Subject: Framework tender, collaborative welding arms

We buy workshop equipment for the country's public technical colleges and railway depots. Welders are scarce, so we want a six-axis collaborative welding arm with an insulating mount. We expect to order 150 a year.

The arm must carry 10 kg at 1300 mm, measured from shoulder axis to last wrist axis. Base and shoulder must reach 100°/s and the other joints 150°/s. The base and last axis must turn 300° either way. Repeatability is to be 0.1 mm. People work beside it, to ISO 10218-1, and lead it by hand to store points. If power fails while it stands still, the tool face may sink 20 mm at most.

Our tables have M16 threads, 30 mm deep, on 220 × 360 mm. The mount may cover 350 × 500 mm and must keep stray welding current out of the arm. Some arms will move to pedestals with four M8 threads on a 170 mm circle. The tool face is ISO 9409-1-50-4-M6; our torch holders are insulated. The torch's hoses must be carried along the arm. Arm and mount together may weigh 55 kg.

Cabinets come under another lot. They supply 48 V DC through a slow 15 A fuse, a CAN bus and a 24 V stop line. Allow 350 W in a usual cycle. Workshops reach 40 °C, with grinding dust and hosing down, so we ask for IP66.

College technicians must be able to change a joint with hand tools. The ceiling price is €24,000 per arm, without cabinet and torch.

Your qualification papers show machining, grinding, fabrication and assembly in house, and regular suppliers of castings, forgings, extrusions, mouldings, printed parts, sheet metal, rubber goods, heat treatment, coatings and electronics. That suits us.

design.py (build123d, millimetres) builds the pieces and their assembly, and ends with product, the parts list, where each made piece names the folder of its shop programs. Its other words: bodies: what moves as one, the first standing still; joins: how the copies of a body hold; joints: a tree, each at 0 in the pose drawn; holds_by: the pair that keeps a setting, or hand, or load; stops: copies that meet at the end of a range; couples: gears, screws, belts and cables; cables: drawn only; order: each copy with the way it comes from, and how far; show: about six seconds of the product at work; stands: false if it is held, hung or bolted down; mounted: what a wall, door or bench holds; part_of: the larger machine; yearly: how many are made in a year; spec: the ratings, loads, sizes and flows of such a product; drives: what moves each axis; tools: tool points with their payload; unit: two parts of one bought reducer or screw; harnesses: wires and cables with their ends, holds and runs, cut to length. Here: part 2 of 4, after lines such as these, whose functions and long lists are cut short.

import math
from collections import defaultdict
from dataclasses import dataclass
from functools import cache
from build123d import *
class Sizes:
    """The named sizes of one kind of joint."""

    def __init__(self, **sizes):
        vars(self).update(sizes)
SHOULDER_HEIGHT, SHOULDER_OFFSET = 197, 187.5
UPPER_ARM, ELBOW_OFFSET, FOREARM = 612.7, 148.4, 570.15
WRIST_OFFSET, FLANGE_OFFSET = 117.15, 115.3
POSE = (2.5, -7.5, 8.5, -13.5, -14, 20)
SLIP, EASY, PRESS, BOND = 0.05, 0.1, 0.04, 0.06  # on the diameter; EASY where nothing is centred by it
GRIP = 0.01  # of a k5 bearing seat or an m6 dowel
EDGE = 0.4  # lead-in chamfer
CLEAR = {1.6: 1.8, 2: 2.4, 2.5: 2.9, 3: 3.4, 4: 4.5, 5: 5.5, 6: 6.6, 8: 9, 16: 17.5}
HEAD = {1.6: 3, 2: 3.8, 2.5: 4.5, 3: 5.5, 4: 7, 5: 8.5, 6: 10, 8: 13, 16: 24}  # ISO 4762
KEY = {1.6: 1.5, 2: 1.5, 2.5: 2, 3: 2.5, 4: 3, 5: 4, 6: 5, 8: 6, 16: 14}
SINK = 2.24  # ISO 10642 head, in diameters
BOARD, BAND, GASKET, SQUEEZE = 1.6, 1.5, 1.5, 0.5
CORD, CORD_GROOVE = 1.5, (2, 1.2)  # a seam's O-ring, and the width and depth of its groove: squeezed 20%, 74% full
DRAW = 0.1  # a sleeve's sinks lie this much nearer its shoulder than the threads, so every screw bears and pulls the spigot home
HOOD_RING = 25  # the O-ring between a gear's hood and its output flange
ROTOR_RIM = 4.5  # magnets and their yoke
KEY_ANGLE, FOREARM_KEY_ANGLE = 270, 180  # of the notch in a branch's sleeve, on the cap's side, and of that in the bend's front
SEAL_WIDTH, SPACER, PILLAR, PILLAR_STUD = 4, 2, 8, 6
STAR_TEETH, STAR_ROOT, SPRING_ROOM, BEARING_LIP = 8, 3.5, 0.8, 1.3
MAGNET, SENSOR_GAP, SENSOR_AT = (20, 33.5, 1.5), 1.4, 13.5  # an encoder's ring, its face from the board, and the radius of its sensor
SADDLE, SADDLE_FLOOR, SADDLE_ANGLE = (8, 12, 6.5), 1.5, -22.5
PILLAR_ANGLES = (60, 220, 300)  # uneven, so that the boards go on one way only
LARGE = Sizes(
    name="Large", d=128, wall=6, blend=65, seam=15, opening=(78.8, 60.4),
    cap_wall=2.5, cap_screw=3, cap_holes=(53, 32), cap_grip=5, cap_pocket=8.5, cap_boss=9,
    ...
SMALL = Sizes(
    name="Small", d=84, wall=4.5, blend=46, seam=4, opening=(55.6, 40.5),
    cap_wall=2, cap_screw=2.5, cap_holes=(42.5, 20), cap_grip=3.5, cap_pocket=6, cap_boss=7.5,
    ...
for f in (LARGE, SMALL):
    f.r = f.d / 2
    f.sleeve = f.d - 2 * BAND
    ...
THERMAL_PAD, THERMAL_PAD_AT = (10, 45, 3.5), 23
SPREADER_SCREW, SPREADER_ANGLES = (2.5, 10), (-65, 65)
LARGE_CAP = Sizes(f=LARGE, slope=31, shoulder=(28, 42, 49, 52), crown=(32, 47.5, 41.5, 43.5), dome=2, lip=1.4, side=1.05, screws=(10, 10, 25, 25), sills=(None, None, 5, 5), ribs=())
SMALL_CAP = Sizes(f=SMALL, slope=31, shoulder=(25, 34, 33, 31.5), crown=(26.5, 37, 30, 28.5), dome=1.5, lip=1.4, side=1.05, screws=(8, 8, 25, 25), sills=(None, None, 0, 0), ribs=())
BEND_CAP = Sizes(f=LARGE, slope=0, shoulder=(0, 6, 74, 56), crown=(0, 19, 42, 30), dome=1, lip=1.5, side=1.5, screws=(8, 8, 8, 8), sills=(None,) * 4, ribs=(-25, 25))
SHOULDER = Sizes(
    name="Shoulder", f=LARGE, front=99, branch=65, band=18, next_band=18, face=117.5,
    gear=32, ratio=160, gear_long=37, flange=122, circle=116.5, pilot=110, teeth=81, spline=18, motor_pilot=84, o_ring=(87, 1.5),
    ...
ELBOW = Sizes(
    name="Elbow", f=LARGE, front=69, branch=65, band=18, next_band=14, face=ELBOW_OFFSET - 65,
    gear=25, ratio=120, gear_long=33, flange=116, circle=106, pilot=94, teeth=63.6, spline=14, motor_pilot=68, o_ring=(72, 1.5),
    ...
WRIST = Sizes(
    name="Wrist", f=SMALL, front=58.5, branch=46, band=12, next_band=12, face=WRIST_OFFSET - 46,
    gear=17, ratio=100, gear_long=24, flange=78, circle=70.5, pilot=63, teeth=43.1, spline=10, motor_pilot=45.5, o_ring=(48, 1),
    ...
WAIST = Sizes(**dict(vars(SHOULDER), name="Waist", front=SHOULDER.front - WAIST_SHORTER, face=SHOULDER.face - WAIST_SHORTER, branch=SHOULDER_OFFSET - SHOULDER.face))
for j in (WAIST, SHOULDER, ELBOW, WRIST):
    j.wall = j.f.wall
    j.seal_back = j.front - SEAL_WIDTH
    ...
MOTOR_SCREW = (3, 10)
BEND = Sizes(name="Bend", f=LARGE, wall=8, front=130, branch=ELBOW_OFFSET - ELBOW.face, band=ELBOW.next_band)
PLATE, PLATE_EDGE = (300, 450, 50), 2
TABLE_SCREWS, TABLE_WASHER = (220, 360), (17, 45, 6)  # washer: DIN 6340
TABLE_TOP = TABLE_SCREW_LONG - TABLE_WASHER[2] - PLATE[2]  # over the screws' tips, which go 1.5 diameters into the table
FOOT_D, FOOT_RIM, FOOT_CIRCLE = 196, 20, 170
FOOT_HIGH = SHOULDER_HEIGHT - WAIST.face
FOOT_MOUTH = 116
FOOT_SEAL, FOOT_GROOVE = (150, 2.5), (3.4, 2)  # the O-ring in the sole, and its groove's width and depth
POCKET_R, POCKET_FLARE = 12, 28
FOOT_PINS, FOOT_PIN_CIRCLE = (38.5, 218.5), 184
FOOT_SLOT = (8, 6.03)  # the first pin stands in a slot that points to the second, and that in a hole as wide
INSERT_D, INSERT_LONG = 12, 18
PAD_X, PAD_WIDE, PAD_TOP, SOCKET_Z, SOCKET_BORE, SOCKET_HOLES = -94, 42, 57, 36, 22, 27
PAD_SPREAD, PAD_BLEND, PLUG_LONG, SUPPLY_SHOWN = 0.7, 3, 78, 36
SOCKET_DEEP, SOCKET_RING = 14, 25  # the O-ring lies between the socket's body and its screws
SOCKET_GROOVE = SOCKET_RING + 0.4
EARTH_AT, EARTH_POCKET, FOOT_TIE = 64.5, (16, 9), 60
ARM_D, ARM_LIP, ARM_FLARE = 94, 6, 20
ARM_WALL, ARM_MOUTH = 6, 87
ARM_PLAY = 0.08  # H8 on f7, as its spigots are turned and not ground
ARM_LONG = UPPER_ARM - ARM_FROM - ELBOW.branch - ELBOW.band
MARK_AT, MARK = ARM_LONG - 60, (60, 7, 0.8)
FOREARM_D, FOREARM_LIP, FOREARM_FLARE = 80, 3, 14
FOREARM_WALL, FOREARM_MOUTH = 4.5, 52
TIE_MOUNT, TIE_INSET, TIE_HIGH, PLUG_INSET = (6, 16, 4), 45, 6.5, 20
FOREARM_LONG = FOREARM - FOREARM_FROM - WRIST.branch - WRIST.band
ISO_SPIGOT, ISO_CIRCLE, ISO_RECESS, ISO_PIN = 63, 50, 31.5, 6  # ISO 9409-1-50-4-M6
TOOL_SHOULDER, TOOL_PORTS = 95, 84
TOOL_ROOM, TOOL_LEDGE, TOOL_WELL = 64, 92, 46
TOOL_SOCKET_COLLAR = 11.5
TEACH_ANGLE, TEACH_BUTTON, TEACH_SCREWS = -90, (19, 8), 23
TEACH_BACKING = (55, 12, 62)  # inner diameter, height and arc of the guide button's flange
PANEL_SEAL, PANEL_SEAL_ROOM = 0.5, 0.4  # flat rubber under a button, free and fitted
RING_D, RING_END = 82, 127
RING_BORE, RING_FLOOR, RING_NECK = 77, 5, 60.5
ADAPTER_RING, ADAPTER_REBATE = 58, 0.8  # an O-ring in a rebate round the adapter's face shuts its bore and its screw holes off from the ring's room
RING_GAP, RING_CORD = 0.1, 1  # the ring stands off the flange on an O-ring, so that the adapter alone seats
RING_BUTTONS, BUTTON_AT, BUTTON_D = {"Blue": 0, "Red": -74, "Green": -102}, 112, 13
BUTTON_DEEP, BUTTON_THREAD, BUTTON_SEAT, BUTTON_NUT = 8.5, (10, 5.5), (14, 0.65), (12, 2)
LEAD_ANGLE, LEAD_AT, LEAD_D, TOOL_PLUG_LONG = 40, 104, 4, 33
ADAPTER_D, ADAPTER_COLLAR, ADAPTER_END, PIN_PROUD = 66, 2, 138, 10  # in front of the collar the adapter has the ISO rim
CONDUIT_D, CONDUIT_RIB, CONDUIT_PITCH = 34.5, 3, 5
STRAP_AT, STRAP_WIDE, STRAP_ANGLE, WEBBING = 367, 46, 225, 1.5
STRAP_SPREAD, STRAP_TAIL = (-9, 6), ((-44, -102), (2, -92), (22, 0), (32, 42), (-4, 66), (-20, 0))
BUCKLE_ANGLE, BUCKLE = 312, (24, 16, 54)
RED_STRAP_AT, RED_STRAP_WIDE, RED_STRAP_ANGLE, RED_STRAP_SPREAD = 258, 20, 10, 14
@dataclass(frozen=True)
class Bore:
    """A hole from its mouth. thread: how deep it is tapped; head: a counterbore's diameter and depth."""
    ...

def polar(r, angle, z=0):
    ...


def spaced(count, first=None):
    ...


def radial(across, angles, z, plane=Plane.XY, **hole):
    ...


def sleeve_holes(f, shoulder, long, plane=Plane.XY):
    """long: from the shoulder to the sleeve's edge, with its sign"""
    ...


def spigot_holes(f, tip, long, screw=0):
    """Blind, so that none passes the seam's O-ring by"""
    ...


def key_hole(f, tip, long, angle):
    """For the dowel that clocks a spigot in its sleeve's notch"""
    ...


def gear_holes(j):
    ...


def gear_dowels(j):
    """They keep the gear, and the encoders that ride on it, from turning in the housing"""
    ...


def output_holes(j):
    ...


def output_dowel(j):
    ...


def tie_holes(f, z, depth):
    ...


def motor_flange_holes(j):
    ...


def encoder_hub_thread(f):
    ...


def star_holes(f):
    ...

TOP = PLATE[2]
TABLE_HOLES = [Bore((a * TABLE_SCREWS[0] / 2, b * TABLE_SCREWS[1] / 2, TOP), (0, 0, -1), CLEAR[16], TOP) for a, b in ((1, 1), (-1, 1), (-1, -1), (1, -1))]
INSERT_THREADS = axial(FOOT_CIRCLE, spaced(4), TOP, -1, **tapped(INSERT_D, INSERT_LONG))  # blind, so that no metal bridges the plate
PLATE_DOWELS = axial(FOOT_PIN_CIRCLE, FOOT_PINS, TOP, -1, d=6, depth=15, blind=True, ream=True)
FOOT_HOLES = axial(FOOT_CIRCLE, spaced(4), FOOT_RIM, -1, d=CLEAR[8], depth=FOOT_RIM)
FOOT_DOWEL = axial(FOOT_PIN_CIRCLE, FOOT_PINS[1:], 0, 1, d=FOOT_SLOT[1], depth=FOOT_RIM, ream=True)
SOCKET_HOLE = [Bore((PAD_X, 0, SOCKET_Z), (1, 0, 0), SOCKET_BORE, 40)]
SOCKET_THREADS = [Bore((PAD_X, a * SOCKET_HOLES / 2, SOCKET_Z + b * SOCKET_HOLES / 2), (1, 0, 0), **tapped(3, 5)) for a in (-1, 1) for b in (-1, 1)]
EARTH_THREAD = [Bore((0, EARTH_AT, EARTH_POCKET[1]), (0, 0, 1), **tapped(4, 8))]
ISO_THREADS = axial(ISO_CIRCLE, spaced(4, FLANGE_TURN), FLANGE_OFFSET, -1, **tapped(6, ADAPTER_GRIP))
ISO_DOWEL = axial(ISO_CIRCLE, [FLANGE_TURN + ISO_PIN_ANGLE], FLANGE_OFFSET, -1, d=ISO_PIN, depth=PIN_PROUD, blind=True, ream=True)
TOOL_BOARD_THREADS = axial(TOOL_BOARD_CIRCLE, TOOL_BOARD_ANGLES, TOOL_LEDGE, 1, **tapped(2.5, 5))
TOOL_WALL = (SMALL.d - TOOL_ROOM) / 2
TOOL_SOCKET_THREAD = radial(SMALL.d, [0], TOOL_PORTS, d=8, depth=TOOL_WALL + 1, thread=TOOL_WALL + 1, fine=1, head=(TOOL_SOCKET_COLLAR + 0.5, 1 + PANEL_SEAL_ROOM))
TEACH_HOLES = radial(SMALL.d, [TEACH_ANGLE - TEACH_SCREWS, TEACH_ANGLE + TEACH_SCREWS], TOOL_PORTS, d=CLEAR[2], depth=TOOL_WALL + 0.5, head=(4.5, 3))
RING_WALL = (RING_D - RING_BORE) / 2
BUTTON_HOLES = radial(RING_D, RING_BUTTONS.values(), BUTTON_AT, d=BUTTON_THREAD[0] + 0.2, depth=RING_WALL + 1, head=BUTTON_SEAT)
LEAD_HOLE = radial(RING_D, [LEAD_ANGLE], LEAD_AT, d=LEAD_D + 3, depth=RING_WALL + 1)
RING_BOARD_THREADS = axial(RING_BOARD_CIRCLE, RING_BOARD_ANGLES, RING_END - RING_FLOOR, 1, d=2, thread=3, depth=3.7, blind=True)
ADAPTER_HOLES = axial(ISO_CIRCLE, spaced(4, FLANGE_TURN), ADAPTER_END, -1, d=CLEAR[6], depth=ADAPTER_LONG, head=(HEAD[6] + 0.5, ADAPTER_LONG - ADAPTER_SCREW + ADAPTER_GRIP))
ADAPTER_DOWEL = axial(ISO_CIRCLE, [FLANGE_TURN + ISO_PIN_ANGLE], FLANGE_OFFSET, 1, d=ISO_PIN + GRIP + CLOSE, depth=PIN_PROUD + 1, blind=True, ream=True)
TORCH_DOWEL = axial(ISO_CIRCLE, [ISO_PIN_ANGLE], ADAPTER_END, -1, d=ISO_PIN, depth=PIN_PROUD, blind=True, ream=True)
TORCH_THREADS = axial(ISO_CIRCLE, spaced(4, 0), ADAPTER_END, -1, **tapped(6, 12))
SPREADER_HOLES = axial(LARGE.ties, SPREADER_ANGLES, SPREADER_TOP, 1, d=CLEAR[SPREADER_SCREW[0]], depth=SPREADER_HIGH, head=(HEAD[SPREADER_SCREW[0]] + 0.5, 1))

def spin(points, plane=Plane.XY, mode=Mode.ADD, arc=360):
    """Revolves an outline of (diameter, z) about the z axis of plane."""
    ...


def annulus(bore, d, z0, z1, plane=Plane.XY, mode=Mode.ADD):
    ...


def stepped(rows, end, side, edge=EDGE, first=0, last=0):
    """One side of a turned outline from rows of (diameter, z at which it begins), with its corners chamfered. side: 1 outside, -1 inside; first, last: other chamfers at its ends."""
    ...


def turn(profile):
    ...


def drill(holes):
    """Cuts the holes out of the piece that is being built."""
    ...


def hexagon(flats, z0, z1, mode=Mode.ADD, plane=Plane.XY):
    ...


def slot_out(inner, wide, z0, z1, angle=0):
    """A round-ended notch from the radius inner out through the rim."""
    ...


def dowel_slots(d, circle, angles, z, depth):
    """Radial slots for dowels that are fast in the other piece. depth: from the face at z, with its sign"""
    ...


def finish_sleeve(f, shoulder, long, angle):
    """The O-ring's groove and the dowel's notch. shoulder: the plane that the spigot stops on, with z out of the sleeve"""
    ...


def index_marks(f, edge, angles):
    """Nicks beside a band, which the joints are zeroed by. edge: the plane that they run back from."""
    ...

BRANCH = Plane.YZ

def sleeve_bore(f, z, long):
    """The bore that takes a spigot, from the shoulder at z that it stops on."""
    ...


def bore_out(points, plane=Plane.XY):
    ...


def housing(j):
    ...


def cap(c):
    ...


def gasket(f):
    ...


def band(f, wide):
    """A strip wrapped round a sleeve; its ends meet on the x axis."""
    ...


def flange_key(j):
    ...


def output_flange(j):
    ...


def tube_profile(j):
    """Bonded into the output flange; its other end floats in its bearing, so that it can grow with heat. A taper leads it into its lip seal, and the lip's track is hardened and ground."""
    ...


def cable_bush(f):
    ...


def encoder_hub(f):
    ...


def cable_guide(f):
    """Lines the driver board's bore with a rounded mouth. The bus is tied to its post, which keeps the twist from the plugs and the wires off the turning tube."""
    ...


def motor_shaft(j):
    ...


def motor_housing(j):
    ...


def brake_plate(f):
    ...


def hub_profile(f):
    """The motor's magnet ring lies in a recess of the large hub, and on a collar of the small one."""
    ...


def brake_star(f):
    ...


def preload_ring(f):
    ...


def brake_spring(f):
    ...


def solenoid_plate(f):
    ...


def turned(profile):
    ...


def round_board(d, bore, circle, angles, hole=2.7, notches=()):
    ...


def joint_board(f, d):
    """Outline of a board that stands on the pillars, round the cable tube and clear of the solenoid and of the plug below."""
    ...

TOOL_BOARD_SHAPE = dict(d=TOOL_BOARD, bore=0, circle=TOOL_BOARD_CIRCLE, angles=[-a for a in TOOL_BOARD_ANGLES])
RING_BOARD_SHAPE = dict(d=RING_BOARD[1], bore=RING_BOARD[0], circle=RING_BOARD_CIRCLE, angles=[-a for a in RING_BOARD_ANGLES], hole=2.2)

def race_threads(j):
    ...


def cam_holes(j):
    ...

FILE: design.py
@cache
def make_flexspline(j):
    top, wall, bore, boss = j.cup_end, j.gear / 32, j.f.tube + 0.4, 0.62 * j.teeth
    with BuildPart() as part:
        spin([(j.teeth, j.cup_back), (j.teeth, top - 2 * wall), (boss, top - 2 * wall), (boss, top), (bore, top), (bore, top - 4 * wall),
              (boss, top - 4 * wall), (boss, top - 3 * wall), (j.teeth - 2 * wall, top - 3 * wall), (j.teeth - 2 * wall, j.cup_back)])
    return part.part


@cache
def make_wave_generator(j):
    f = j.f
    back, d = j.cup_back + 0.5, j.teeth - j.gear / 16 - 0.1
    with BuildPart() as part:
        annulus(f.cam_flange + 1, d, back, back + 0.36 * j.gear)
        annulus(f.cam_pilot, f.cam_flange + 4, j.cam_face, j.cam_front)
        drill(cam_holes(j))
    return part.part


@cache
def make_roller_outer_ring(j):
    with BuildPart() as part:
        annulus(j.race + 0.06, j.pilot - EASY, j.gear_back + j.spline, j.seat)
        annulus(j.race + 0.06, j.flange, j.seat, j.race_front)
        drill(gear_holes(j))
        dowel_slots(j.gear_dowel[0], j.circle, spaced(2), j.seat, j.gear_dowel[1] / 2 + 0.5)
    return part.part


@cache
def make_roller_inner_ring(j):
    """A hood over the flexspline: its raceway lies round the cup, and its end plate carries the cup's boss and the output's threads."""
    f, back, hood = j.f, j.race_front - j.race_long, j.hood - SLIP
    groove, (wide, deep) = HOOD_RING + 0.4, CORD_GROOVE
    with BuildPart() as part:
        turn((stepped([(j.race, back), (hood, j.race_front)], j.output, 1), stepped([(j.cup_room, back), (f.tube + 0.4, j.cup_end)], j.output, -1)))
        annulus(groove, groove + 2 * wide, j.output - deep, j.output, mode=Mode.SUBTRACT)  # its O-ring stops the grease that creeps along the cable tube
        drill(race_threads(j))
        dowel_slots(f.dowel, j.out_circle, [0], j.output, f.floor - f.out_length - 0.5)
    return part.part


@cache
def make_stator(j):
    f = j.f
    with BuildPart() as part:
        annulus(j.stator_bore, f.stator, *j.stack)
        annulus(j.stator_bore + 1, f.stator - 3, j.stator_front - j.stator_long, j.stator_front)
    return part.part


def ring(bore, d, z0, z1, edge=0.25):
    return turned((stepped([(d, z0)], z1, 1, edge), stepped([(bore, z0)], z1, -1, edge)))


@cache
def make_rotor(j):
    """The elbow's is recessed at the back, and reaches over the boss of the rear bearing."""
    d, (back, front) = j.stator_bore - 1, j.stack
    recess = [(d - 2 * ROTOR_RIM, back)] * bool(j.rotor_recess)
    return turned((stepped([(d, back)], front, 1, 0.25), stepped([*recess, (j.f.rotor_bore, back + j.rotor_recess)], front, -1, 0.25)))


@cache
def make_bearing_ring(bearing, outer):
    _, bore, d, wide = bearing
    race = bore + 0.32 * (d - bore)
    return ring(race + 0.06, d, 0, wide) if outer else ring(bore, race, 0, wide)


@cache
def make_wave_spring(f):
    d = f.front_bearing[2]
    return ring(d - 3.6 if f is LARGE else d - 2.6, d - 0.4, -1, 0, 0)


@cache
def make_snap_ring(f):
    bore, d, thick = f.snap_ring
    with BuildPart() as part:
        spin([(bore, -1 - thick), (d, -1 - thick), (d, -1), (bore, -1)], arc=335)
    return part.part


@cache
def make_solenoid(f):
    d, long = f.solenoid
    with BuildPart() as part:
        annulus(0, d, f.support_back - long, f.support_back)
        annulus(0, f.solenoid_thread, f.support_back, f.plate_back)
        annulus(0, f.plunger + 0.06, f.support_back - long + 4, f.plate_back, mode=Mode.SUBTRACT)
        annulus(0, f.plunger / 2 + 0.06, f.support_back - long, f.support_back, mode=Mode.SUBTRACT)
        annulus(0, d - 3, f.support_back - long + 4, f.support_back - long + 7 + f.cone_ring, mode=Mode.SUBTRACT)
    return part.part


@cache
def make_plunger(f):
    """Its spring drives the hardened pin one ring's width forward, between the teeth. With the cap off, the knob frees a dead joint."""
    d, long = f.solenoid
    back = f.support_back - long + 4
    with BuildPart() as part:
        annulus(0, f.plunger, back, f.star_back - 0.5)
        annulus(0, d - 3.2, back, back + 3)
        knob = back - 5.5 - f.cone_ring
        spin([(0, back), (f.plunger / 2, back), (f.plunger / 2, knob), (f.knob, knob), (f.knob, knob - 1.5), (f.knob - 1, knob - 2), (0, knob - 2)])
    return part.part


@cache
def make_encoder_ring():
    return ring(*MAGNET[:2], 0, MAGNET[2])


@cache
def make_thermal_pad():
    """Its tacky face is pressed over the low parts under the driver board, and the board's screws squeeze it onto the heat spreader."""
    with BuildPart() as part:
        Box(*THERMAL_PAD, align=(Align.CENTER, Align.CENTER, Align.MAX))
    return part.part


@cache
def make_lip_seal(bore, d, wide):
    """Open toward -z."""
    with BuildPart() as part:
        spin([(d, 0), (d + 0.2, 0.5), (d + 0.2, wide), (bore + 1, wide), (bore - 0.3, 1.2), (bore + 1.4, 0.6), (bore + 2.4, wide - 1), (d - 2.4, wide - 1), (d - 2.4, 0)])
    return part.part


# ================================================================ standard parts
@cache
def make_screw(d, long):
    """ISO 4762"""
    with BuildPart() as part:
        spin([(0, -long), (0.76 * d, -long), (d, 0.12 * d - long), (d, 0), (HEAD[d], 0), (HEAD[d], 0.9 * d), (HEAD[d] - 0.18 * d, d), (0, d)])
        hexagon(KEY[d], 0.45 * d, d, Mode.SUBTRACT)
    return part.part


@cache
def make_sunk_screw(d, long):
    """ISO 10642"""
    with BuildPart() as part:
        spin([(0, -long), (0.8 * d, -long), (d, 0.1 * d - long), (d, (1 - SINK) * d / 2), (SINK * d, 0), (0, 0)])
        hexagon(KEY[d - 1], -0.44 * d, 0, Mode.SUBTRACT)
    return part.part


@cache
def make_set_screw(d, long):
    """ISO 4026"""
    with BuildPart() as part:
        spin([(0, -long), (0.76 * d, -long), (d, 0.12 * d - long), (d, 0), (0, 0)])
        hexagon(0.45 * d, -1.2, 0, Mode.SUBTRACT)
    return part.part


@cache
def make_dowel(d, long):
    """ISO 2338"""
    return turned((stepped([(d + GRIP, 0)], long, 1, d / 10), [(0, 0), (0, long)]))


@cache
def make_washer(bore, d, thick):
    return ring(bore, d, 0, thick, 0)


@cache
def make_o_ring(bore, cord):
    with BuildPart() as part:
        Torus((bore + cord) / 2, cord / 2)
    return part.part


@cache
def make_pillar():
    with BuildPart() as part:
        hexagon(4, 0, PILLAR)
        annulus(0, 2.5, -PILLAR_STUD, 0)
        annulus(0, 2.5, PILLAR - 5.5, PILLAR, mode=Mode.SUBTRACT)
    return part.part


# ================================================================ plate and foot
@cache
def make_plate():
    with BuildPart() as part:
        Box(*PLATE, align=(Align.CENTER, Align.CENTER, Align.MIN))
        chamfer(part.edges().filter_by(Axis.Z), 2 * PLATE_EDGE)
        chamfer(part.edges().group_by(Axis.Z)[-1], PLATE_EDGE)
        drill(TABLE_HOLES + INSERT_THREADS + PLATE_DOWELS)
    return part.part


@cache
def make_table_washer():
    with BuildPart() as part:
        add(make_washer(*TABLE_WASHER))
        fillet(part.faces().sort_by(Axis.Z)[-1].outer_wire().edges(), 1.5)
    return part.part


def foot_pocket(angle):
    """A screw's pocket, which widens toward the rim."""
    with BuildSketch(Plane(polar(FOOT_CIRCLE / 2, angle, FOOT_RIM), polar(1, angle))) as pocket:
        with BuildLine():
            arc = CenterArc((0, 0), POCKET_R, 90 + POCKET_FLARE, 180 - 2 * POCKET_FLARE)
            Polyline(arc @ 1, arc @ 1 + Vector(polar(40, -POCKET_FLARE)), arc @ 0 + Vector(polar(40, POCKET_FLARE)), arc @ 0)
        make_face()
    return pocket.sketch


def socket_pad(stock=0):
    """The wedge on the foot's cone that carries the socket."""
    with BuildPart() as pad:
        for x, wide, top in ((PAD_X - stock, PAD_WIDE - PAD_SPREAD * stock, PAD_TOP - stock / 2), (PAD_X + 35, PAD_WIDE + PAD_SPREAD * 35, PAD_TOP + 35 / 2)):
            with BuildSketch(Plane.YZ.offset(x)) as section:
                lean = (top - FOOT_RIM) / 20
                Polygon((-wide / 2, FOOT_RIM - 1), (wide / 2, FOOT_RIM - 1), (wide / 2 - lean, top), (lean - wide / 2, top), align=None)
                fillet(section.vertices().group_by(Axis.Y)[-1], PAD_BLEND)
        loft()
    return pad.part


def foot_profile():
    end = FOOT_HIGH + SHOULDER.next_band
    return ([(FOOT_D - 2 * EDGE, 0), (FOOT_D, EDGE), (FOOT_D, FOOT_RIM), (LARGE.d, FOOT_HIGH), (LARGE.sleeve, FOOT_HIGH), (LARGE.sleeve, end)],
            [(FOOT_MOUTH, 0), *sleeve_bore(LARGE, FOOT_HIGH, SHOULDER.next_band)])


FOOT_SLEEVE_HOLES = sleeve_holes(LARGE, FOOT_HIGH, SHOULDER.next_band)


@cache
def make_foot():
    with BuildPart() as part:
        turn(foot_profile())
        add(socket_pad(1))
        split(bisect_by=Plane.YZ.offset(PAD_X))
        bore_out(foot_profile()[1])
        for angle in spaced(4):
            extrude(foot_pocket(angle), FOOT_HIGH, (0, 0, 1), mode=Mode.SUBTRACT)
        annulus(sum(FOOT_SEAL) - FOOT_GROOVE[0], sum(FOOT_SEAL) + FOOT_GROOVE[0], 0, FOOT_GROOVE[1], mode=Mode.SUBTRACT)
        slot_out(-EARTH_AT - EARTH_POCKET[0] / 2, EARTH_POCKET[0], 0, EARTH_POCKET[1], 270)
        annulus(SOCKET_GROOVE, SOCKET_GROOVE + 2 * CORD_GROOVE[0], -CORD_GROOVE[1], 0, SOCKET_HOLE[0].plane, Mode.SUBTRACT)
        with BuildSketch():
            with Locations(polar(FOOT_PIN_CIRCLE / 2, FOOT_PINS[0])):
                SlotOverall(*FOOT_SLOT, rotation=FOOT_PINS[0])
        extrude(amount=FOOT_RIM, mode=Mode.SUBTRACT)
        finish_sleeve(LARGE, Plane.XY.offset(FOOT_HIGH), SHOULDER.next_band, KEY_ANGLE)
        drill(FOOT_HOLES + FOOT_DOWEL + SOCKET_HOLE + SOCKET_THREADS + EARTH_THREAD + FOOT_SLEEVE_HOLES)
    return part.part


# The socket and its plug lie along +z from the pad's face, with y up.
@cache
def make_base_socket():
    with BuildPart() as part:
        with BuildSketch():
            RectangleRounded(35, 35, 4)
            with GridLocations(SOCKET_HOLES, SOCKET_HOLES, 2, 2):
                Circle(CLEAR[3] / 2, mode=Mode.SUBTRACT)
        extrude(amount=3)
        annulus(0, SOCKET_BORE - 0.3, -SOCKET_DEEP, 0)
        annulus(0, 25, 3, 20)
        with BuildSketch(Plane.YZ):  # the latch's catch
            Polygon((12, 5.5), (14.5, 5.5), (13.5, 6.9), (12, 6.9), align=None)
        extrude(amount=3, both=True)
    return part.part


@cache
def make_socket_lid():
    """The socket's sprung dust lid, folded down under the plug."""
    with BuildPart() as part:
        with BuildSketch(Plane.XZ.offset(17.5)):
            with Locations((0, 44)):
                Circle(16)
            with Locations((0, 15)):
                Rectangle(10, 30)
        extrude(amount=7)
        with BuildSketch(Plane.XZ.offset(17.5)):
            with Locations((0, 44)):
                Circle(13)
        extrude(amount=4, mode=Mode.SUBTRACT)
        annulus(0, 35, 5, 7, Plane((0, -17.5, 44), z_dir=(0, -1, 0)))  # the rim that it is lifted by
    return part.part


@cache
def make_base_plug():
    with BuildPart() as part:
        spin([(0, 7), (33, 7), (33, 36), (30, 50), (26, 50), (26, 53), (30, 53), (30, 57), (26, 57), (26, 60), (33, 60), (33, 72), (30, 76), (24, PLUG_LONG), (0, PLUG_LONG)])
        for z0, z1, flats in ((53, 57, 27), (63, PLUG_LONG, 29.5)):  # spanner flats on the collar and on the domed gland nut
            with BuildSketch(Plane.XY.offset(z0)):
                Circle(flats)
                RegularPolygon(flats / 2, 6, major_radius=False, mode=Mode.SUBTRACT)
            extrude(amount=z1 - z0, mode=Mode.SUBTRACT)
        for angle in (-20, 200):  # a rib along each side
            annulus(0, 2, 7, 36, Plane(polar(16.2, angle)))
        with BuildSketch(Plane.YZ):
            Polygon((10, 7), (23, 7), (23, 31), (18, 35), (15, 46), (10, 46), align=None)
        extrude(amount=9, both=True)
        with Locations((17, 3, 22), (-17, 3, 22)):
            Box(3, 8, 10, mode=Mode.SUBTRACT)
        annulus(0, 2.5, -9.4, 9.4, Plane((0, 19.5, 19), z_dir=(1, 0, 0)))  # the ends of the latch's pivot
        annulus(0, 25.1, 7, 20, mode=Mode.SUBTRACT)
    return part.part


@cache
def make_plug_latch():
    with BuildPart() as part:
        with BuildSketch(Plane.YZ):
            Polygon((14, 4), (24.5, 4), (24.5, 14), (27, 16), (27, 31), (23, 31), (23, 5.5), (14, 5.5), align=None)
        extrude(amount=7, both=True)
        with Locations(*[(0, 27, z) for z in (22, 25, 28)]):  # grooves for the thumb
            Box(10, 1, 1, mode=Mode.SUBTRACT)
    return part.part


@cache
def make_plug_lock():
    with BuildPart() as part:
        with BuildSketch(Plane.YZ):
            Polygon((21.75, 32), (21.75, 39), (16.91, 39), (18, 35), align=None)
        extrude(amount=4, both=True)
    return part.part


# ================================================================ links
def upper_arm_body():
    """The tube and its flared ends, solid, between the bands."""
    r, big = ARM_D / 2, LARGE.r
    with BuildPart() as body:
        with BuildSketch(Plane.XZ) as outline:
            Polygon((0, 0), (big, 0), (big, ARM_LIP), (r, ARM_FLARE), (r, ARM_LONG - ARM_FLARE), (big, ARM_LONG - ARM_LIP), (big, ARM_LONG), (0, ARM_LONG), align=None)
            fillet(outline.vertices().filter_by(lambda v: abs(v.X - r) < 0.01), 22)
            fillet(outline.vertices().filter_by(lambda v: abs(v.X - big) < 0.01 and 1 < v.Y < ARM_LONG - 1), 6)
        revolve(axis=Axis.Z)
    return body.part


def upper_arm_bore():
    bore = ARM_D - 2 * ARM_WALL
    end = [(ARM_MOUTH, -SHOULDER.band), (ARM_MOUTH, 14), (bore, 32)]
    return end + [(d, ARM_LONG - z) for d, z in end[::-1]]


ARM_SPIGOT = stepped([(LARGE.spigot - ARM_PLAY, -SHOULDER.band)], ARM_LONG + ELBOW.band, 1)
ARM_ENDS = ((-SHOULDER.band, SHOULDER.band), (ARM_LONG + ELBOW.band, -ELBOW.band))
ARM_KEYS = [h for end in ARM_ENDS for h in key_hole(LARGE, *end, KEY_ANGLE)]
ARM_HOLES = [h for end in ARM_ENDS for h in spigot_holes(LARGE, *end)] + ARM_KEYS


@cache
def make_upper_arm():
    with BuildPart() as part:
        add(upper_arm_body())
        chamfer(part.faces().filter_by(GeomType.PLANE).edges(), EDGE)
        spin([(0, -SHOULDER.band), *ARM_SPIGOT[:2], (ARM_SPIGOT[1][0], 0), (0, 0)])
        spin([(0, ARM_LONG), (ARM_SPIGOT[2][0], ARM_LONG), *ARM_SPIGOT[2:], (0, ARM_LONG + ELBOW.band)])
        bore_out(upper_arm_bore())
        for deep, flare in ((MARK[2], 0), (EDGE, 45)):  # the mark, and its broken edge
            with BuildSketch(Plane.XZ.offset(ARM_D / 2 - deep)):
                with Locations((0, MARK_AT)):
                    SlotOverall(*MARK[:2], rotation=90)
            extrude(amount=2, taper=-flare, mode=Mode.SUBTRACT)
        drill(ARM_HOLES)
    return part.part


def forearm_profile():
    """Cored thin, and thick only under the spigots' threads"""
    spigot = SMALL.spigot - SLIP
    outside = [(spigot - 2 * EDGE, -WRIST.band), (spigot, EDGE - WRIST.band), (spigot, 0), (SMALL.d, 0), (SMALL.d, FOREARM_LIP), (FOREARM_D, FOREARM_FLARE)]
    inside = [(FOREARM_MOUTH, -WRIST.band), (FOREARM_MOUTH, 0), (FOREARM_D - 2 * FOREARM_WALL, 2 * FOREARM_FLARE)]
    return [end + [(d, FOREARM_LONG - z) for d, z in end[::-1]] for end in (outside, inside)]


FOREARM_ENDS = ((-WRIST.band, WRIST.band), (FOREARM_LONG + WRIST.band, -WRIST.band))
FOREARM_KEYS = [h for end in FOREARM_ENDS for h in key_hole(SMALL, *end, FOREARM_KEY_ANGLE)]
FOREARM_HOLES = [h for end in FOREARM_ENDS for h in spigot_holes(SMALL, *end)] + FOREARM_KEYS


@cache
def make_forearm():
    with BuildPart() as part:
        turn(forearm_profile())
        drill(FOREARM_HOLES)
    return part.part


@cache
def make_tie_mount():
    """Its sticky pad takes the curve of the bore"""
    wide, long, high = TIE_MOUNT
    with BuildPart() as part:
        Box(wide, long, high, align=(Align.CENTER, Align.CENTER, Align.MIN))
        annulus(0, FOREARM_D - 2 * FOREARM_WALL, -long, long, Plane((0, 0, FOREARM_D / 2 - FOREARM_WALL), z_dir=(0, 1, 0)), Mode.INTERSECT)
        with Locations((0, 0, high / 2)):
            Box(wide, 4, 1.6, mode=Mode.SUBTRACT)
    return part.part


@cache
def make_tie_saddle():
    """Screwed down; the tie passes over the screw's head"""
    wide, long, high = SADDLE
    with BuildPart() as part:
        Box(wide, long, high, align=(Align.CENTER, Align.CENTER, Align.MIN))
        drill([Bore((0, 0, high), (0, 0, -1), CLEAR[2.5], high, head=(HEAD[2.5] + 0.5, high - SADDLE_FLOOR))])
        with Locations((0, 0, high - 1.8)):
            Box(wide, 3, 1.3, mode=Mode.SUBTRACT)
    return part.part

# ================================================================ tool end
def tool_flange_profile():
    back = WRIST.face - WRIST.next_band
    return (stepped([(SMALL.sleeve, back), (SMALL.d, WRIST.face), (RING_BORE - EASY, TOOL_SHOULDER), (ISO_SPIGOT, TOOL_SHOULDER + 2)], FLANGE_OFFSET, 1),
            stepped([(SMALL.spigot, back), (TOOL_ROOM, WRIST.face), (TOOL_WELL, TOOL_LEDGE)], TOOL_LEDGE + 6, -1)[:-2] + [(TOOL_WELL, TOOL_LEDGE + 5), (0, TOOL_LEDGE + 5), (0, FLANGE_OFFSET - 6)]
            + [(ISO_RECESS, FLANGE_OFFSET - 6), (ISO_RECESS, FLANGE_OFFSET - EDGE), (ISO_RECESS + 2 * EDGE, FLANGE_OFFSET)])


TOOL_SLEEVE_HOLES = sleeve_holes(SMALL, WRIST.face, -WRIST.next_band)
TOOL_SEAM = Plane((0, 0, WRIST.face), polar(1, TEACH_ANGLE), (0, 0, -1))


def port(angle, z, r=0):
    """A plane on the side of the tool end: z points outward, y along the last axis."""
    return Plane(polar(r, angle, z), polar(1, angle + 90), polar(1, angle))


@cache
def make_tool_flange():
    with BuildPart() as part:
        turn(tool_flange_profile())
        with BuildSketch(port(TEACH_ANGLE, TOOL_PORTS)):
            SlotOverall(*TEACH_BUTTON)
        extrude(amount=SMALL.d, mode=Mode.SUBTRACT)
        finish_sleeve(SMALL, TOOL_SEAM, WRIST.next_band, 0)
        index_marks(SMALL, TOOL_SEAM, [0])
        drill(TOOL_SLEEVE_HOLES + ISO_THREADS + ISO_DOWEL + TOOL_BOARD_THREADS + TOOL_SOCKET_THREAD + TEACH_HOLES)
    return part.part


TEACH_FACE = TOOL_ROOM - 2 * PANEL_SEAL_ROOM
TEACH_THREADS = radial(TEACH_FACE, [TEACH_ANGLE - TEACH_SCREWS, TEACH_ANGLE + TEACH_SCREWS], TOOL_PORTS, d=2, depth=3.2, thread=3.2)  # blind


def teach_backing(inner, outer):
    _, high, arc = TEACH_BACKING
    spin([(inner, -high / 2), (outer, -high / 2), (outer, high / 2), (inner, high / 2)], Plane((0, 0, TOOL_PORTS), polar(1, TEACH_ANGLE - arc / 2)), arc=arc)


@cache
def make_guide_button():
    with BuildPart() as part:
        with BuildSketch(port(TEACH_ANGLE, TOOL_PORTS)):
            SlotOverall(*(size - 0.2 for size in TEACH_BUTTON))
        extrude(amount=SMALL.d)
        annulus(TOOL_ROOM - 4, SMALL.d + 1, 0, FLANGE_OFFSET, mode=Mode.INTERSECT)
        teach_backing(TEACH_BACKING[0], TEACH_FACE)
        drill(TEACH_THREADS)
    return part.part


@cache
def make_guide_gasket():
    """Squeezed between the button's flange and the bore, round the slot and both screws"""
    with BuildPart() as part:
        teach_backing(TEACH_FACE, TEACH_FACE + 2 * PANEL_SEAL)
        with BuildSketch(port(TEACH_ANGLE, TOOL_PORTS)):
            SlotOverall(*TEACH_BUTTON)
        extrude(amount=SMALL.d, mode=Mode.SUBTRACT)
        drill(TEACH_HOLES)
    return part.part


@cache
def make_tool_socket():
    with BuildPart() as part:
        spin([(0, -TOOL_WALL), (8, -TOOL_WALL), (8, 0), (TOOL_SOCKET_COLLAR, 0), (TOOL_SOCKET_COLLAR, 2), (8, 2), (8, 9), (0, 9)])
    return part.part


@cache
def make_tool_plug():
    with BuildPart() as part:
        spin([(0, 9), (8, 9), (8, 2), (13, 2), (14, 3), (14, 11), (13, 12), (10.5, 12), (11, 22), (8, 26), (6.5, TOOL_PLUG_LONG), (0, TOOL_PLUG_LONG)])
        with BuildSketch():  # the nut's flutes
            with PolarLocations(7.4, 12):
                Circle(1)
        extrude(amount=12, mode=Mode.SUBTRACT)
        for z in (26.5, 28.5, 30.5):  # the ribs of the bend relief
            annulus(5.8, 10, z, z + 0.8, mode=Mode.SUBTRACT)
    return part.part


def teaching_ring_profile():
    mouth, floor = TOOL_SHOULDER + RING_GAP, RING_END - RING_FLOOR
    return ([(RING_D - 2 * EDGE, mouth), (RING_D, mouth + EDGE), (RING_D, RING_END - 1.5), (RING_D - 3, RING_END)],
            stepped([(RING_BORE, mouth), (RING_NECK + BOND, floor)], RING_END, -1, first=1.3 * RING_CORD))


@cache
def make_teaching_ring():
    with BuildPart() as part:
        turn(teaching_ring_profile())
        drill(BUTTON_HOLES + LEAD_HOLE + RING_BOARD_THREADS)
    return part.part


def adapter_profile():
    back = FLANGE_OFFSET - 4
    return (stepped([(ISO_RECESS - SLIP, back), (ADAPTER_RING, FLANGE_OFFSET), (RING_NECK, FLANGE_OFFSET + ADAPTER_REBATE), (ADAPTER_D, RING_END), (ISO_SPIGOT, RING_END + ADAPTER_COLLAR)], ADAPTER_END, 1, 0.2, EDGE, EDGE),
            stepped([(20, back), (ISO_RECESS, ADAPTER_END - 6)], ADAPTER_END, -1))


@cache
def make_torch_adapter():
    with BuildPart() as part:
        turn(adapter_profile())
        drill(ADAPTER_HOLES + ADAPTER_DOWEL + TORCH_DOWEL + TORCH_THREADS)
    return part.part


@cache
def make_ring_button():
    d, long = BUTTON_THREAD
    with BuildPart() as part:
        spin([(0, -BUTTON_DEEP), (6, -BUTTON_DEEP), (6, -long), (d, -long), (d, 0), (BUTTON_D, 0), (BUTTON_D, 0.8), (BUTTON_D - 2, 1.8), (8.6, 1.8), (8.6, 0), (0, 0)])
    return part.part


@cache
def make_button_nut():
    with BuildPart() as part:
        hexagon(BUTTON_NUT[0], -BUTTON_NUT[1], 0)
        annulus(0, BUTTON_THREAD[0], -BUTTON_NUT[1], 0, mode=Mode.SUBTRACT)
    return part.part


@cache
def make_button_key():
    with BuildPart() as part:
        annulus(0, 8.5, 0, 3)
        fillet(part.edges().sort_by(Axis.Z)[-1], 1.2)
    return part.part


@cache
def make_grommet():
    neck = LEAD_D + 3
    with BuildPart() as part:
        spin([(LEAD_D, -RING_WALL - 1.3), (neck + 2, -RING_WALL - 1.3), (neck + 2, -RING_WALL - 0.2), (neck, -RING_WALL - 0.2), (neck, 0), (neck + 3, 0), (neck, 3), (LEAD_D, 3)])
    return part.part


# ================================================================ straps, round a link along z
def loop(circles, grow):
    """The outline that a strap takes round circles (centre, radius), given anticlockwise."""
    points = []
    for (a, ra), (b, rb) in zip(circles, circles[1:] + circles[:1]):
        way = Vector(b) - Vector(a)
        out = way.normalized().rotate(Axis.Z, -math.degrees(math.acos((ra - rb) / way.length)))
        points.append((Vector(a) + out * (ra + grow), Vector(b) + out * (rb + grow)))
    with BuildSketch() as outline:
        with BuildLine():
            for (a, b), (c, _) in zip(points, points[1:] + points[:1]):
                Line(a, b)
                TangentArc(b, c, tangent=b - a)
        make_face()
    return outline.sketch


def strap(circles, wide, thick=WEBBING):
    extrude(loop(circles, thick), wide / 2, both=True)
    extrude(loop(circles, 0), wide / 2, both=True, mode=Mode.SUBTRACT)


CONDUIT_ON_ARM = (ARM_D + CONDUIT_D) / 2 + 1
CONDUIT_ON_FOREARM = (FOREARM_D + CONDUIT_D) / 2 + 0.5
BUCKLE_PLANE = Plane(polar(ARM_D / 2, BUCKLE_ANGLE), polar(1, BUCKLE_ANGLE))


@cache
def make_arm_strap():
    bar = BUCKLE_PLANE.from_local_coords((BUCKLE[0] - 4, 0, 0))
    with BuildPart() as part:
        over = [(polar(CONDUIT_ON_ARM, STRAP_ANGLE + spread), CONDUIT_D / 2 + 0.5) for spread in STRAP_SPREAD]  # the conduit passes aslant
        strap([((0, 0), ARM_D / 2), *over, (bar, 4)], STRAP_WIDE)
        with BuildSketch(port(STRAP_ANGLE - 5, 0, CONDUIT_ON_ARM + CONDUIT_D / 2 + WEBBING)):  # the loose end hangs flat over the conduit
            Polygon(*STRAP_TAIL, align=None)
        extrude(amount=WEBBING)
    return part.part


@cache
def make_buckle():
    long, thick, wide = BUCKLE
    with BuildPart() as part:
        for z in (-wide / 2, wide / 2 - 2.5):
            with BuildSketch(Plane.XY.offset(z)):
                with Locations((long / 2, 0)):
                    RectangleRounded(long, thick, 4)
            extrude(amount=2.5)
        with Locations((long - 4, 0), (6, 0)):
            Cylinder(4, wide)
    return part.part


@cache
def make_forearm_strap():
    """Hook and loop tape, drawn in between tube and conduit; x points to the conduit."""
    def outline(grow):
        with BuildSketch() as figure:
            Circle(FOREARM_D / 2 + grow)
            with Locations((CONDUIT_ON_FOREARM, 0)):
                SlotCenterToCenter(RED_STRAP_SPREAD, CONDUIT_D + 1 + 2 * grow, rotation=90)
            Rectangle(CONDUIT_ON_FOREARM, CONDUIT_D + 2 * grow, align=(Align.MIN, Align.CENTER))
        return figure.sketch

    with BuildPart() as part:
        extrude(outline(WEBBING), RED_STRAP_WIDE / 2, both=True)
        with BuildPart(mode=Mode.PRIVATE) as tail:
            with BuildSketch(port(75, RED_STRAP_WIDE - 5)):
                SlotOverall(62, RED_STRAP_WIDE - 2, rotation=12)
            extrude(amount=FOREARM_D)
            annulus(FOREARM_D + WEBBING, FOREARM_D + 4 * WEBBING, -FOREARM_D, FOREARM_D, mode=Mode.INTERSECT)
        add(tail.part)
        extrude(outline(0), RED_STRAP_WIDE / 2, both=True, mode=Mode.SUBTRACT)
    return part.part


# ================================================================ the pieces that come in sizes
@cache
def make_shoulder_housing():
    return housing(SHOULDER)


@cache
def make_shoulder_output_flange():
    return output_flange(SHOULDER)


@cache
def make_shoulder_cable_tube():
    return turned(tube_profile(SHOULDER))


@cache
def make_shoulder_motor_shaft():
    return motor_shaft(SHOULDER)


@cache
def make_shoulder_motor_housing():
    return motor_housing(SHOULDER)


@cache
def make_elbow_housing():
    return housing(ELBOW)


@cache
def make_elbow_output_flange():
    return output_flange(ELBOW)


@cache
def make_elbow_cable_tube():
    return turned(tube_profile(ELBOW))


@cache
def make_elbow_motor_shaft():
    return motor_shaft(ELBOW)


@cache
def make_elbow_motor_housing():
    return motor_housing(ELBOW)


@cache
def make_wrist_housing():
    return housing(WRIST)


@cache
def make_wrist_output_flange():
    return output_flange(WRIST)


@cache
def make_wrist_cable_tube():
    return turned(tube_profile(WRIST))


@cache
def make_wrist_motor_shaft():
    return motor_shaft(WRIST)


@cache
def make_wrist_motor_housing():
    return motor_housing(WRIST)


@cache
def make_large_cap():
    return cap(LARGE_CAP)


@cache
def make_large_gasket():
    return gasket(LARGE)


@cache
def make_large_brake_plate():
    return brake_plate(LARGE)


@cache
def make_large_brake_hub():
    return turned(hub_profile(LARGE))


@cache
def make_large_brake_star():
    return brake_star(LARGE)


@cache
def make_large_preload_ring():
    return preload_ring(LARGE)


@cache
def make_large_brake_spring():
    return brake_spring(LARGE)


@cache
def make_large_cable_bush():
    return cable_bush(LARGE)


@cache
def make_large_solenoid_plate():
    return solenoid_plate(LARGE)


@cache
def make_large_encoder_hub():
    return encoder_hub(LARGE)


@cache
def make_large_cable_guide():
    return cable_guide(LARGE)


@cache
def make_large_encoder_board():
    return round_board(**joint_board(LARGE, LARGE.encoder_board))


@cache
def make_large_driver_board():
    return round_board(**joint_board(LARGE, LARGE.driver_board))


@cache
def make_small_cap():
    return cap(SMALL_CAP)


@cache
def make_small_gasket():
    return gasket(SMALL)


@cache
def make_small_brake_plate():
    return brake_plate(SMALL)


@cache
def make_small_brake_hub():
    return turned(hub_profile(SMALL))


@cache
def make_small_brake_star():
    return brake_star(SMALL)


@cache
def make_small_preload_ring():
    return preload_ring(SMALL)


@cache
def make_small_brake_spring():
    return brake_spring(SMALL)


@cache
def make_small_cable_bush():
    return cable_bush(SMALL)


@cache
def make_small_solenoid_plate():
    return solenoid_plate(SMALL)


@cache
def make_small_encoder_hub():
    return encoder_hub(SMALL)


@cache
def make_small_cable_guide():
    return cable_guide(SMALL)


@cache
def make_small_encoder_board():
    return round_board(**joint_board(SMALL, SMALL.encoder_board))


@cache
def make_small_driver_board():
    return round_board(**joint_board(SMALL, SMALL.driver_board))


@cache
def make_tool_board():
    return round_board(**TOOL_BOARD_SHAPE)


@cache
def make_ring_board():
    return round_board(**RING_BOARD_SHAPE)


@cache
def make_waist_housing():
    return housing(WAIST)


@cache
def make_elbow_bend():
    return housing(BEND)


@cache
def make_bend_cap():
    return cap(BEND_CAP)


@cache
def make_wide_band():
    return band(LARGE, SHOULDER.band)


@cache
def make_elbow_band():
    return band(LARGE, BEND.band)


@cache
def make_small_band():
    return band(SMALL, WRIST.band)


# ================================================================ where everything stands
def facing(z, x):
    return Plane((0, 0, 0), x, z).location


def spot(frame, *point):
    return tuple((frame * Pos(*point)).position)


def way(frame, *vector):
    return tuple((frame * Pos(*vector)).position - frame.position)


FLIP = Rot(180, 0, 0)
TABLE = Pos(0, 0, TABLE_TOP)
BASE = TABLE * Pos(0, 0, TOP)
TURRET = BASE * Pos(0, 0, SHOULDER_HEIGHT) * Rot(0, 0, POSE[0])
UPPER = TURRET * Pos(0, -SHOULDER_OFFSET, 0) * Rot(0, POSE[1], 0)
FORE = UPPER * Pos(0, ELBOW_OFFSET, UPPER_ARM) * Rot(0, POSE[2], 0)
PITCHED = FORE * Pos(FOREARM, -WRIST_OFFSET, 0) * Rot(0, POSE[3], 0)
YAWED = PITCHED * Pos(WRIST_OFFSET, 0, 0) * Rot(POSE[4], 0, 0)

# shell, shell_at: the housing and its place; turn: of the output against it; clock: where its dowel points at zero; case and out: the links that carry housing and output
AXES = [
    Sizes(name="J1", j=SHOULDER, shell=WAIST, shell_at=TURRET * facing((0, 0, -1), (0, -1, 0)), turn=POSE[0], clock=0, case="shoulder", out="base"),
    Sizes(name="J2", j=SHOULDER, shell=SHOULDER, shell_at=UPPER * facing((0, 1, 0), (0, 0, 1)), turn=-POSE[1], clock=0, case="upper arm", out="shoulder"),
    Sizes(name="J3", j=ELBOW, shell=ELBOW, shell_at=UPPER * Pos(0, 0, UPPER_ARM) * facing((0, 1, 0), (0, 0, -1)), turn=POSE[2], clock=90, case="upper arm", out="forearm"),
    Sizes(name="J4", j=WRIST, shell=WRIST, shell_at=FORE * Pos(FOREARM, 0, 0) * facing((0, -1, 0), (-1, 0, 0)), turn=-POSE[3], clock=0, case="forearm", out="wrist 1"),
    Sizes(name="J5", j=WRIST, shell=WRIST, shell_at=PITCHED * facing((1, 0, 0), (0, 1, 0)), turn=POSE[4], clock=90, case="wrist 1", out="wrist 2"),
    Sizes(name="J6", j=WRIST, shell=WRIST, shell_at=YAWED * facing((0, 0, -1), (-1, 0, 0)), turn=POSE[5], clock=TEACH_ANGLE, case="wrist 2", out="flange"),
]
J1, J2, J3, J4, J5, J6 = AXES
for a in AXES:
    a.at = a.shell_at * Pos(0, 0, a.shell.front - a.j.front)
BEND_AT = FORE * facing((1, 0, 0), (0, -1, 0))
TOOL = J6.at * Rot(0, 0, J6.turn)
SOCKET = BASE * Plane((PAD_X, 0, SOCKET_Z), (0, -1, 0), (-1, 0, 0)).location
TOOL_SOCKET = TOOL * port(0, TOOL_PORTS, SMALL.r - 1).location
LEAD = TOOL * port(LEAD_ANGLE, LEAD_AT, RING_D / 2).location
ARM_STRAP = UPPER * Pos(0, 0, STRAP_AT)
BUCKLE_AT = ARM_STRAP * BUCKLE_PLANE.location
FOREARM_STRAP = FORE * Pos(RED_STRAP_AT, 0, 0) * Rot(RED_STRAP_ANGLE, 0, 0) * facing((1, 0, 0), (0, 0, 1))

# Socket head screws are class 12.9 and sunk screws 10.9, zinc flake coated, with thread locker: the gears' screw circles carry their torque by friction.
# Those are the circles in the bearing's outer ring and hood; the screws in a circular spline hold only the motor.
places, bodies, joins, order = defaultdict(list), defaultdict(list), [], []


def place(piece, at, body):
    """Sets a copy down on a body, and gives its name."""
    places[piece].append(at)
    bodies[body].append(name := f"{piece}-{len(places[piece])}")
    return name


def step(copies, frame, travel, toward=(0, 0, 1)):
    """A step of the order: the copies come in along the frame's axis, from its negative side if travel is negative."""
    return {"put": [copies] if isinstance(copies, str) else copies, "from": way(frame, Vector(toward) * math.copysign(1, travel)), "travel": abs(travel)}


def screws(d, long, frame, holes, body):
    return [place(f"Screw M{d}x{long}", frame * h.plane.location * Pos(0, 0, -h.head[1] if h.head else 0), body) for h in holes]


def lock_seam(f, frame, holes, edge, body, screw=0):
    """The radial screws that hold a sleeve on its spigot. Each bears on its sink toward the sleeve's edge."""
    for h in holes:
        at = frame * Pos(Vector(edge) * DRAW) * h.plane.location * Pos(0, 0, (SINK * f.radial - h.sink + DRAW) / 2)
        order.append(step(place(f"Sunk screw M{f.radial}x{screw or f.radial_length}", at, body), at, 16))


def seal_seam(f, shoulder, body):
    """The step that lays the O-ring in a sleeve's groove; z points out of the sleeve."""
    return step(place(f"O-ring {f.seam_ring}x{CORD}", shoulder * Pos(0, 0, -CORD_GROOVE[1] / 2), body), shoulder, 25)


def dowel(d, long, frame, hole, host, body):
    """The step that presses a dowel to the bottom of its hole."""
    at = frame * hole.plane.location * Pos(0, 0, -hole.depth)
    joins.append([pin := place(f"Dowel {d}x{long}", at, body), host, "press"])
    return step(pin, at, 25)


def on_branch(at, j):
    return at * BRANCH.offset(j.branch).location


def fit_bearing(bearing, at, inner, outer, *fixed):
    """inner, outer: the copy that each ring sits on or in, and its body; fixed: how each is held, unless it floats."""
    rings = [place(f"Bearing {bearing[0]} {side}", at, body) for side, (_, body) in (("inner", inner), ("outer", outer))]
    joins.extend([name, seat, how] for name, (seat, _), how in zip(rings, (inner, outer), fixed) if how)
    return rings


def fit_link(piece, f, frame, body, bore, long, keys):
    """A tube with a dowel in each spigot and a cable tie mount inside each end; gives the two ends, each with z out of it."""
    steps, ends = [step(tube := place(piece, frame, body), frame, 10)], []
    for mouth, z, travel in ((frame * FLIP, TIE_INSET, -90), (frame * Pos(0, 0, long), long - TIE_INSET, 90)):
        at = frame * Plane((-bore / 2, 0, z), (0, 1, 0), (1, 0, 0)).location
        steps.append({"put": [mount := place("Tie mount", at, body)], "path": [way(frame, bore / 4, 0, 0), way(frame, 0, 0, travel)]})
        joins.append([mount, tube, "glue"])
        ends.append(Sizes(at=mouth, r=bore / 2 - TIE_HIGH, mount=mount, hold={"tie": mount, "at": spot(at, 0, 0, TIE_HIGH), "along": way(frame, 0, 0, 1), "after": mount}))
    order.extend([{"group": body, "steps": steps + [dowel(*f.key, frame, h, tube, body) for h in keys]}, step("@" + body, frame, 30)])
    return ends


def build_joint(a):
    """One joint on the bench: the motor with its brake, the gear, the housing, the output and the boards."""
    j, f, at, case, rotor = a.j, a.j.f, a.at, a.case, a.name + " rotor"
    rear, out = at * Pos(0, 0, j.rear), at * Rot(0, 0, a.turn + a.clock)
    own = lambda piece, body, frame=at: place(f"{j.name} {piece}", frame, body)
    shared = lambda piece, body, frame=rear: place(f"{f.name} {piece}", frame, body)
    behind, ahead = lambda copies, far=70: step(copies, at, -far), lambda copies, far=30: step(copies, at, far)
    sideways = lambda copy, *first: {"put": [copy], "path": [way(at, -x, 0, -z) for x, z in (*first, (f.d, 0))]}  # through the cap's opening
    group = lambda name, steps, how, far: [{"group": f"{a.name} {name}", "steps": steps}, how(f"@{a.name} {name}", far)]

    # The motor is finished before it meets the gear, so the shaft stands on its flange while bearings and hub are pressed on.
    shaft, motor, plate = own("motor shaft", rotor), own("motor housing", case), shared("brake plate", case)
    a.stator, a.rotor, front = own("stator", case), own("rotor", rotor), at * Pos(0, 0, j.seal_front + SPRING_ROOM)
    shaft_seal, tube_seal = shared("shaft seal", case, at * Pos(0, 0, j.seal_front) * FLIP), shared("tube seal", rotor, at * Pos(0, 0, j.cam_front) * FLIP)
    joins.extend([[a.stator, motor, "glue"], [a.rotor, shaft, "glue"], [shaft_seal, motor, "press"], [tube_seal, shaft, "press"]])
    steps = [ahead(motor), behind(a.stator), ahead(shaft_seal), ahead(shared("wave spring", case, front))]
    steps += group("shaft", [ahead(shaft), behind(fit_bearing(f.front_bearing, front, (shaft, rotor), (motor, case), "press", None), 90), ahead(tube_seal)], ahead, 90)
    steps += [behind(a.rotor), behind(plate), behind(fit_bearing(f.rear_bearing, rear * Pos(0, 0, -1), (shaft, rotor), (plate, case), "press", None)), behind(shared("snap ring", case), 20)]

    hub, star, preload = shared("brake hub", rotor), shared("brake star", rotor), shared("preload ring", rotor)
    joins.append([hub, shaft, "press"])
    # Coil springs under the screws' heads draw both rings up the cones, which run in MoS2 paste; 0.01 of wear on each cone costs 6% of the force, 11% in the wrist.
    # The slip is run in, set and locked once the hub is pressed on its shaft.
    seats = [rear * Pos(*h.at[:2], f.spring_back) for h in star_holes(f)[::f.brake_holes // j.springs]]
    steps += [*group("brake", [ahead(hub), ahead(preload)], behind, 70), behind(star), behind([shared("brake spring", rotor, seat) for seat in seats]),
              behind([place(f"Screw M{f.brake_screw}x{f.brake_length}", seat * FLIP, rotor) for seat in seats])]
    a.flexspline, a.cam = own("flexspline", a.out, out), own("wave generator", rotor)
    ties = behind(screws(f.tie, j.tie_length, rear, tie_holes(f, f.support_back, 0), case), 90)
    steps += [behind(shared("solenoid plate", case)), *[ties] * bool(j.motor_circle), ahead(a.cam), ahead(screws(f.cam_screw, f.cam_length, at, cam_holes(j), rotor))]
    steps = [ahead([own("circular spline", case), own("roller bearing outer ring", case), own("roller bearing inner ring", a.out, out), a.flexspline]),
             behind(place("O-ring {}x{}".format(*j.o_ring), at * Pos(0, 0, j.gear_back + 0.4 * j.o_ring[1]), case)), *group("motor", steps, behind, 40),
             behind(screws(*MOTOR_SCREW, at, motor_flange_holes(j), case), 20) if j.motor_circle else ties]

    a.housing, seal = place(a.shell.name + " housing", a.shell_at, case), shared("lip seal", case, at * Pos(0, 0, j.seal_back))
    a.flange, tube, bush = own("output flange", a.out, out), own("cable tube", a.out, out), shared("cable bush", a.out, out * Pos(0, 0, j.bush_at))
    pin = place(f"Dowel {f.dowel}x{f.out_length}", out * output_dowel(j)[0].plane.location * FLIP, a.out)
    joins.extend([[seal, a.housing, "press"], [tube, a.flange, "glue"], [bush, a.flange, "press"], [pin, a.flange, "press"]])
    steps = [ahead(a.housing), *(dowel(*j.gear_dowel, at, h, a.housing, case) for h in gear_dowels(j)), *group("cartridge", steps, ahead, 170)]
    steps += [ahead(screws(j.gear_screw, j.gear_length, at, gear_holes(j), case)), ahead(seal), ahead(place(f"O-ring {HOOD_RING}x{CORD}", out * Pos(0, 0, j.output - CORD_GROOVE[1] / 2), a.out))]
    steps += group("output", [ahead(a.flange), dowel(*f.key, out, *flange_key(j), a.flange, a.out), behind(pin, 30), behind(tube, 30), ahead(bush)], ahead, 170)
    steps += [ahead(screws(f.out_screw, f.out_length, out, output_holes(j), a.out))]
    steps += [behind(fit_bearing(f.tube_bearing, rear * Pos(0, 0, f.tube_seat - f.tube_bearing[3]), (tube, a.out), (hub, rotor), None, "glue"), 22)]

    rings = [shared("motor encoder ring", rotor, rear * Pos(0, 0, f.motor_ring_at)), shared("output encoder ring", a.out, rear * Pos(0, 0, f.output_ring_at))]
    carrier, set_screw = shared("encoder hub", a.out), rear * encoder_hub_thread(f)[0].plane.location * Pos(0, 0, -BOND / 4)
    posts = lambda z: [rear * Pos(polar(f.pillars, angle, z)) * FLIP for angle in PILLAR_ANGLES]
    a.board, a.saddle_at = rear * Pos(0, 0, f.driver_at) * FLIP, rear * port(SADDLE_ANGLE, f.plate_back / 2, f.motor / 2).location
    a.encoder, a.driver, a.guide = shared("encoder board", case, rear * Pos(0, 0, f.encoder_at) * FLIP), shared("driver board", case, a.board), shared("cable guide", case, a.board)
    joins.extend([[rings[0], hub, "glue"], [rings[1], carrier, "glue"], [a.guide, a.driver, "glue"]])
    steps += [behind(rings[0], 15), behind([place("Spacer", p, case) for p in posts(f.support_back)], 15), sideways(a.encoder, (0, 10))]
    steps += [*group("encoder hub", [ahead(carrier), ahead(rings[1])], behind, 15), step(place("Set screw M2x3", set_screw, a.out), set_screw, 15)]
    steps += [behind([place("Pillar", p, case) for p in posts(f.encoder_at - BOARD)], 15)]
    if f is LARGE:
        spreader, pad = place("Heat spreader", rear, case), place("Thermal pad", a.board * Pos(THERMAL_PAD_AT, 0, 0), case)
        joins.append([pad, a.driver, "glue"])  # by its tacky face
        steps += [sideways(spreader, (0, 7.5), (2, 5)), behind(screws(*SPREADER_SCREW, rear, SPREADER_HOLES, case), 15)]
        steps += [{"group": a.name + " driver", "steps": [behind(a.driver), ahead(pad)]}, sideways(f"@{a.name} driver", (0, 1), (f.nudge, 0), (f.nudge / 2, 3))]
    else:
        steps += [sideways(a.driver, (f.nudge, 0.8), (f.nudge / 2, 3))]
    steps += [behind([place("Screw M2.5x6", p, case) for p in posts(f.driver_at - BOARD)], 15), behind(a.guide, 15)]
    a.saddle = place("Tie saddle", a.saddle_at, case)
    steps += [step(a.saddle, a.saddle_at, 15), step(place("Screw M2.5x6", a.saddle_at * Pos(0, 0, SADDLE_FLOOR), case), a.saddle_at, 15)]
    a.solenoid, a.plunger = (shared(piece, body, rear * Pos(-f.solenoid_at, 0, 0)) for piece, body in (("solenoid", case), ("plunger", a.name + " plunger")))
    order.append({"group": a.name, "steps": steps + [behind([a.solenoid, a.plunger], 30), seal_seam(f, on_branch(a.shell_at, a.shell), case)]})


# The plate and the foot
plate, foot = place("Plate", TABLE, "base"), place("Foot", BASE, "base")
order += [step(plate, BASE, 20), step([place("Insert", TABLE * h.plane.location * Pos(0, 0, -INSERT_LONG), "base") for h in INSERT_THREADS], BASE, 25)]
pins = [place("Dowel 6x30", TABLE * h.plane.location * Pos(0, 0, 1 - h.depth), "base") for h in PLATE_DOWELS]
joins += [[pin, plate, "press"] for pin in pins]
order += [step(pins, BASE, 35), step([place("Table washer", TABLE * h.plane.location, "base") for h in TABLE_HOLES], BASE, 10)]
table_screws = [place("Table screw", TABLE * h.plane.location * Pos(0, 0, TABLE_WASHER[2]), "base") for h in TABLE_HOLES]
earth_washer = place("Washer M4", BASE * EARTH_THREAD[0].plane.location, "base")
earth = place("Screw M4x8", BASE * EARTH_THREAD[0].plane.location * Pos(0, 0, 0.8), "base")
FOOT_LEAN = math.atan((FOOT_MOUTH - LARGE.collar) / 2 / (FOOT_HIGH - 5))
FOOT_TIE_AT = BASE * Plane((FOOT_TIE * math.tan(FOOT_LEAN) - FOOT_MOUTH / 2, 0, FOOT_TIE), (0, 1, 0), (math.cos(FOOT_LEAN), 0, -math.sin(FOOT_LEAN))).location
joins.append([foot_tie := place("Tie mount", FOOT_TIE_AT, "base"), foot, "glue"])
order += [step(table_screws, BASE, 80), {"group": "foot", "steps": [
    step(foot, BASE, 10), step(place(f"O-ring {SOCKET_RING}x{CORD}", SOCKET * Pos(0, 0, -CORD_GROOVE[1] / 2), "base"), SOCKET, 10),
    step([place("Base socket", SOCKET, "base"), place("Socket lid", SOCKET, "base")], SOCKET, 20),
    step(screws(3, 8, Pos(-3, 0, 0) * BASE, SOCKET_THREADS, "base"), SOCKET, 12), step(foot_tie, BASE, -80), step(earth_washer, BASE, -15), step(earth, BASE, -20),
    step(place("O-ring {}x{}".format(*FOOT_SEAL), BASE * Pos(0, 0, FOOT_GROOVE[1] / 2), "base"), BASE, -10), seal_seam(LARGE, BASE * Pos(0, 0, FOOT_HIGH), "base")]}, step("@foot", BASE, 40)]
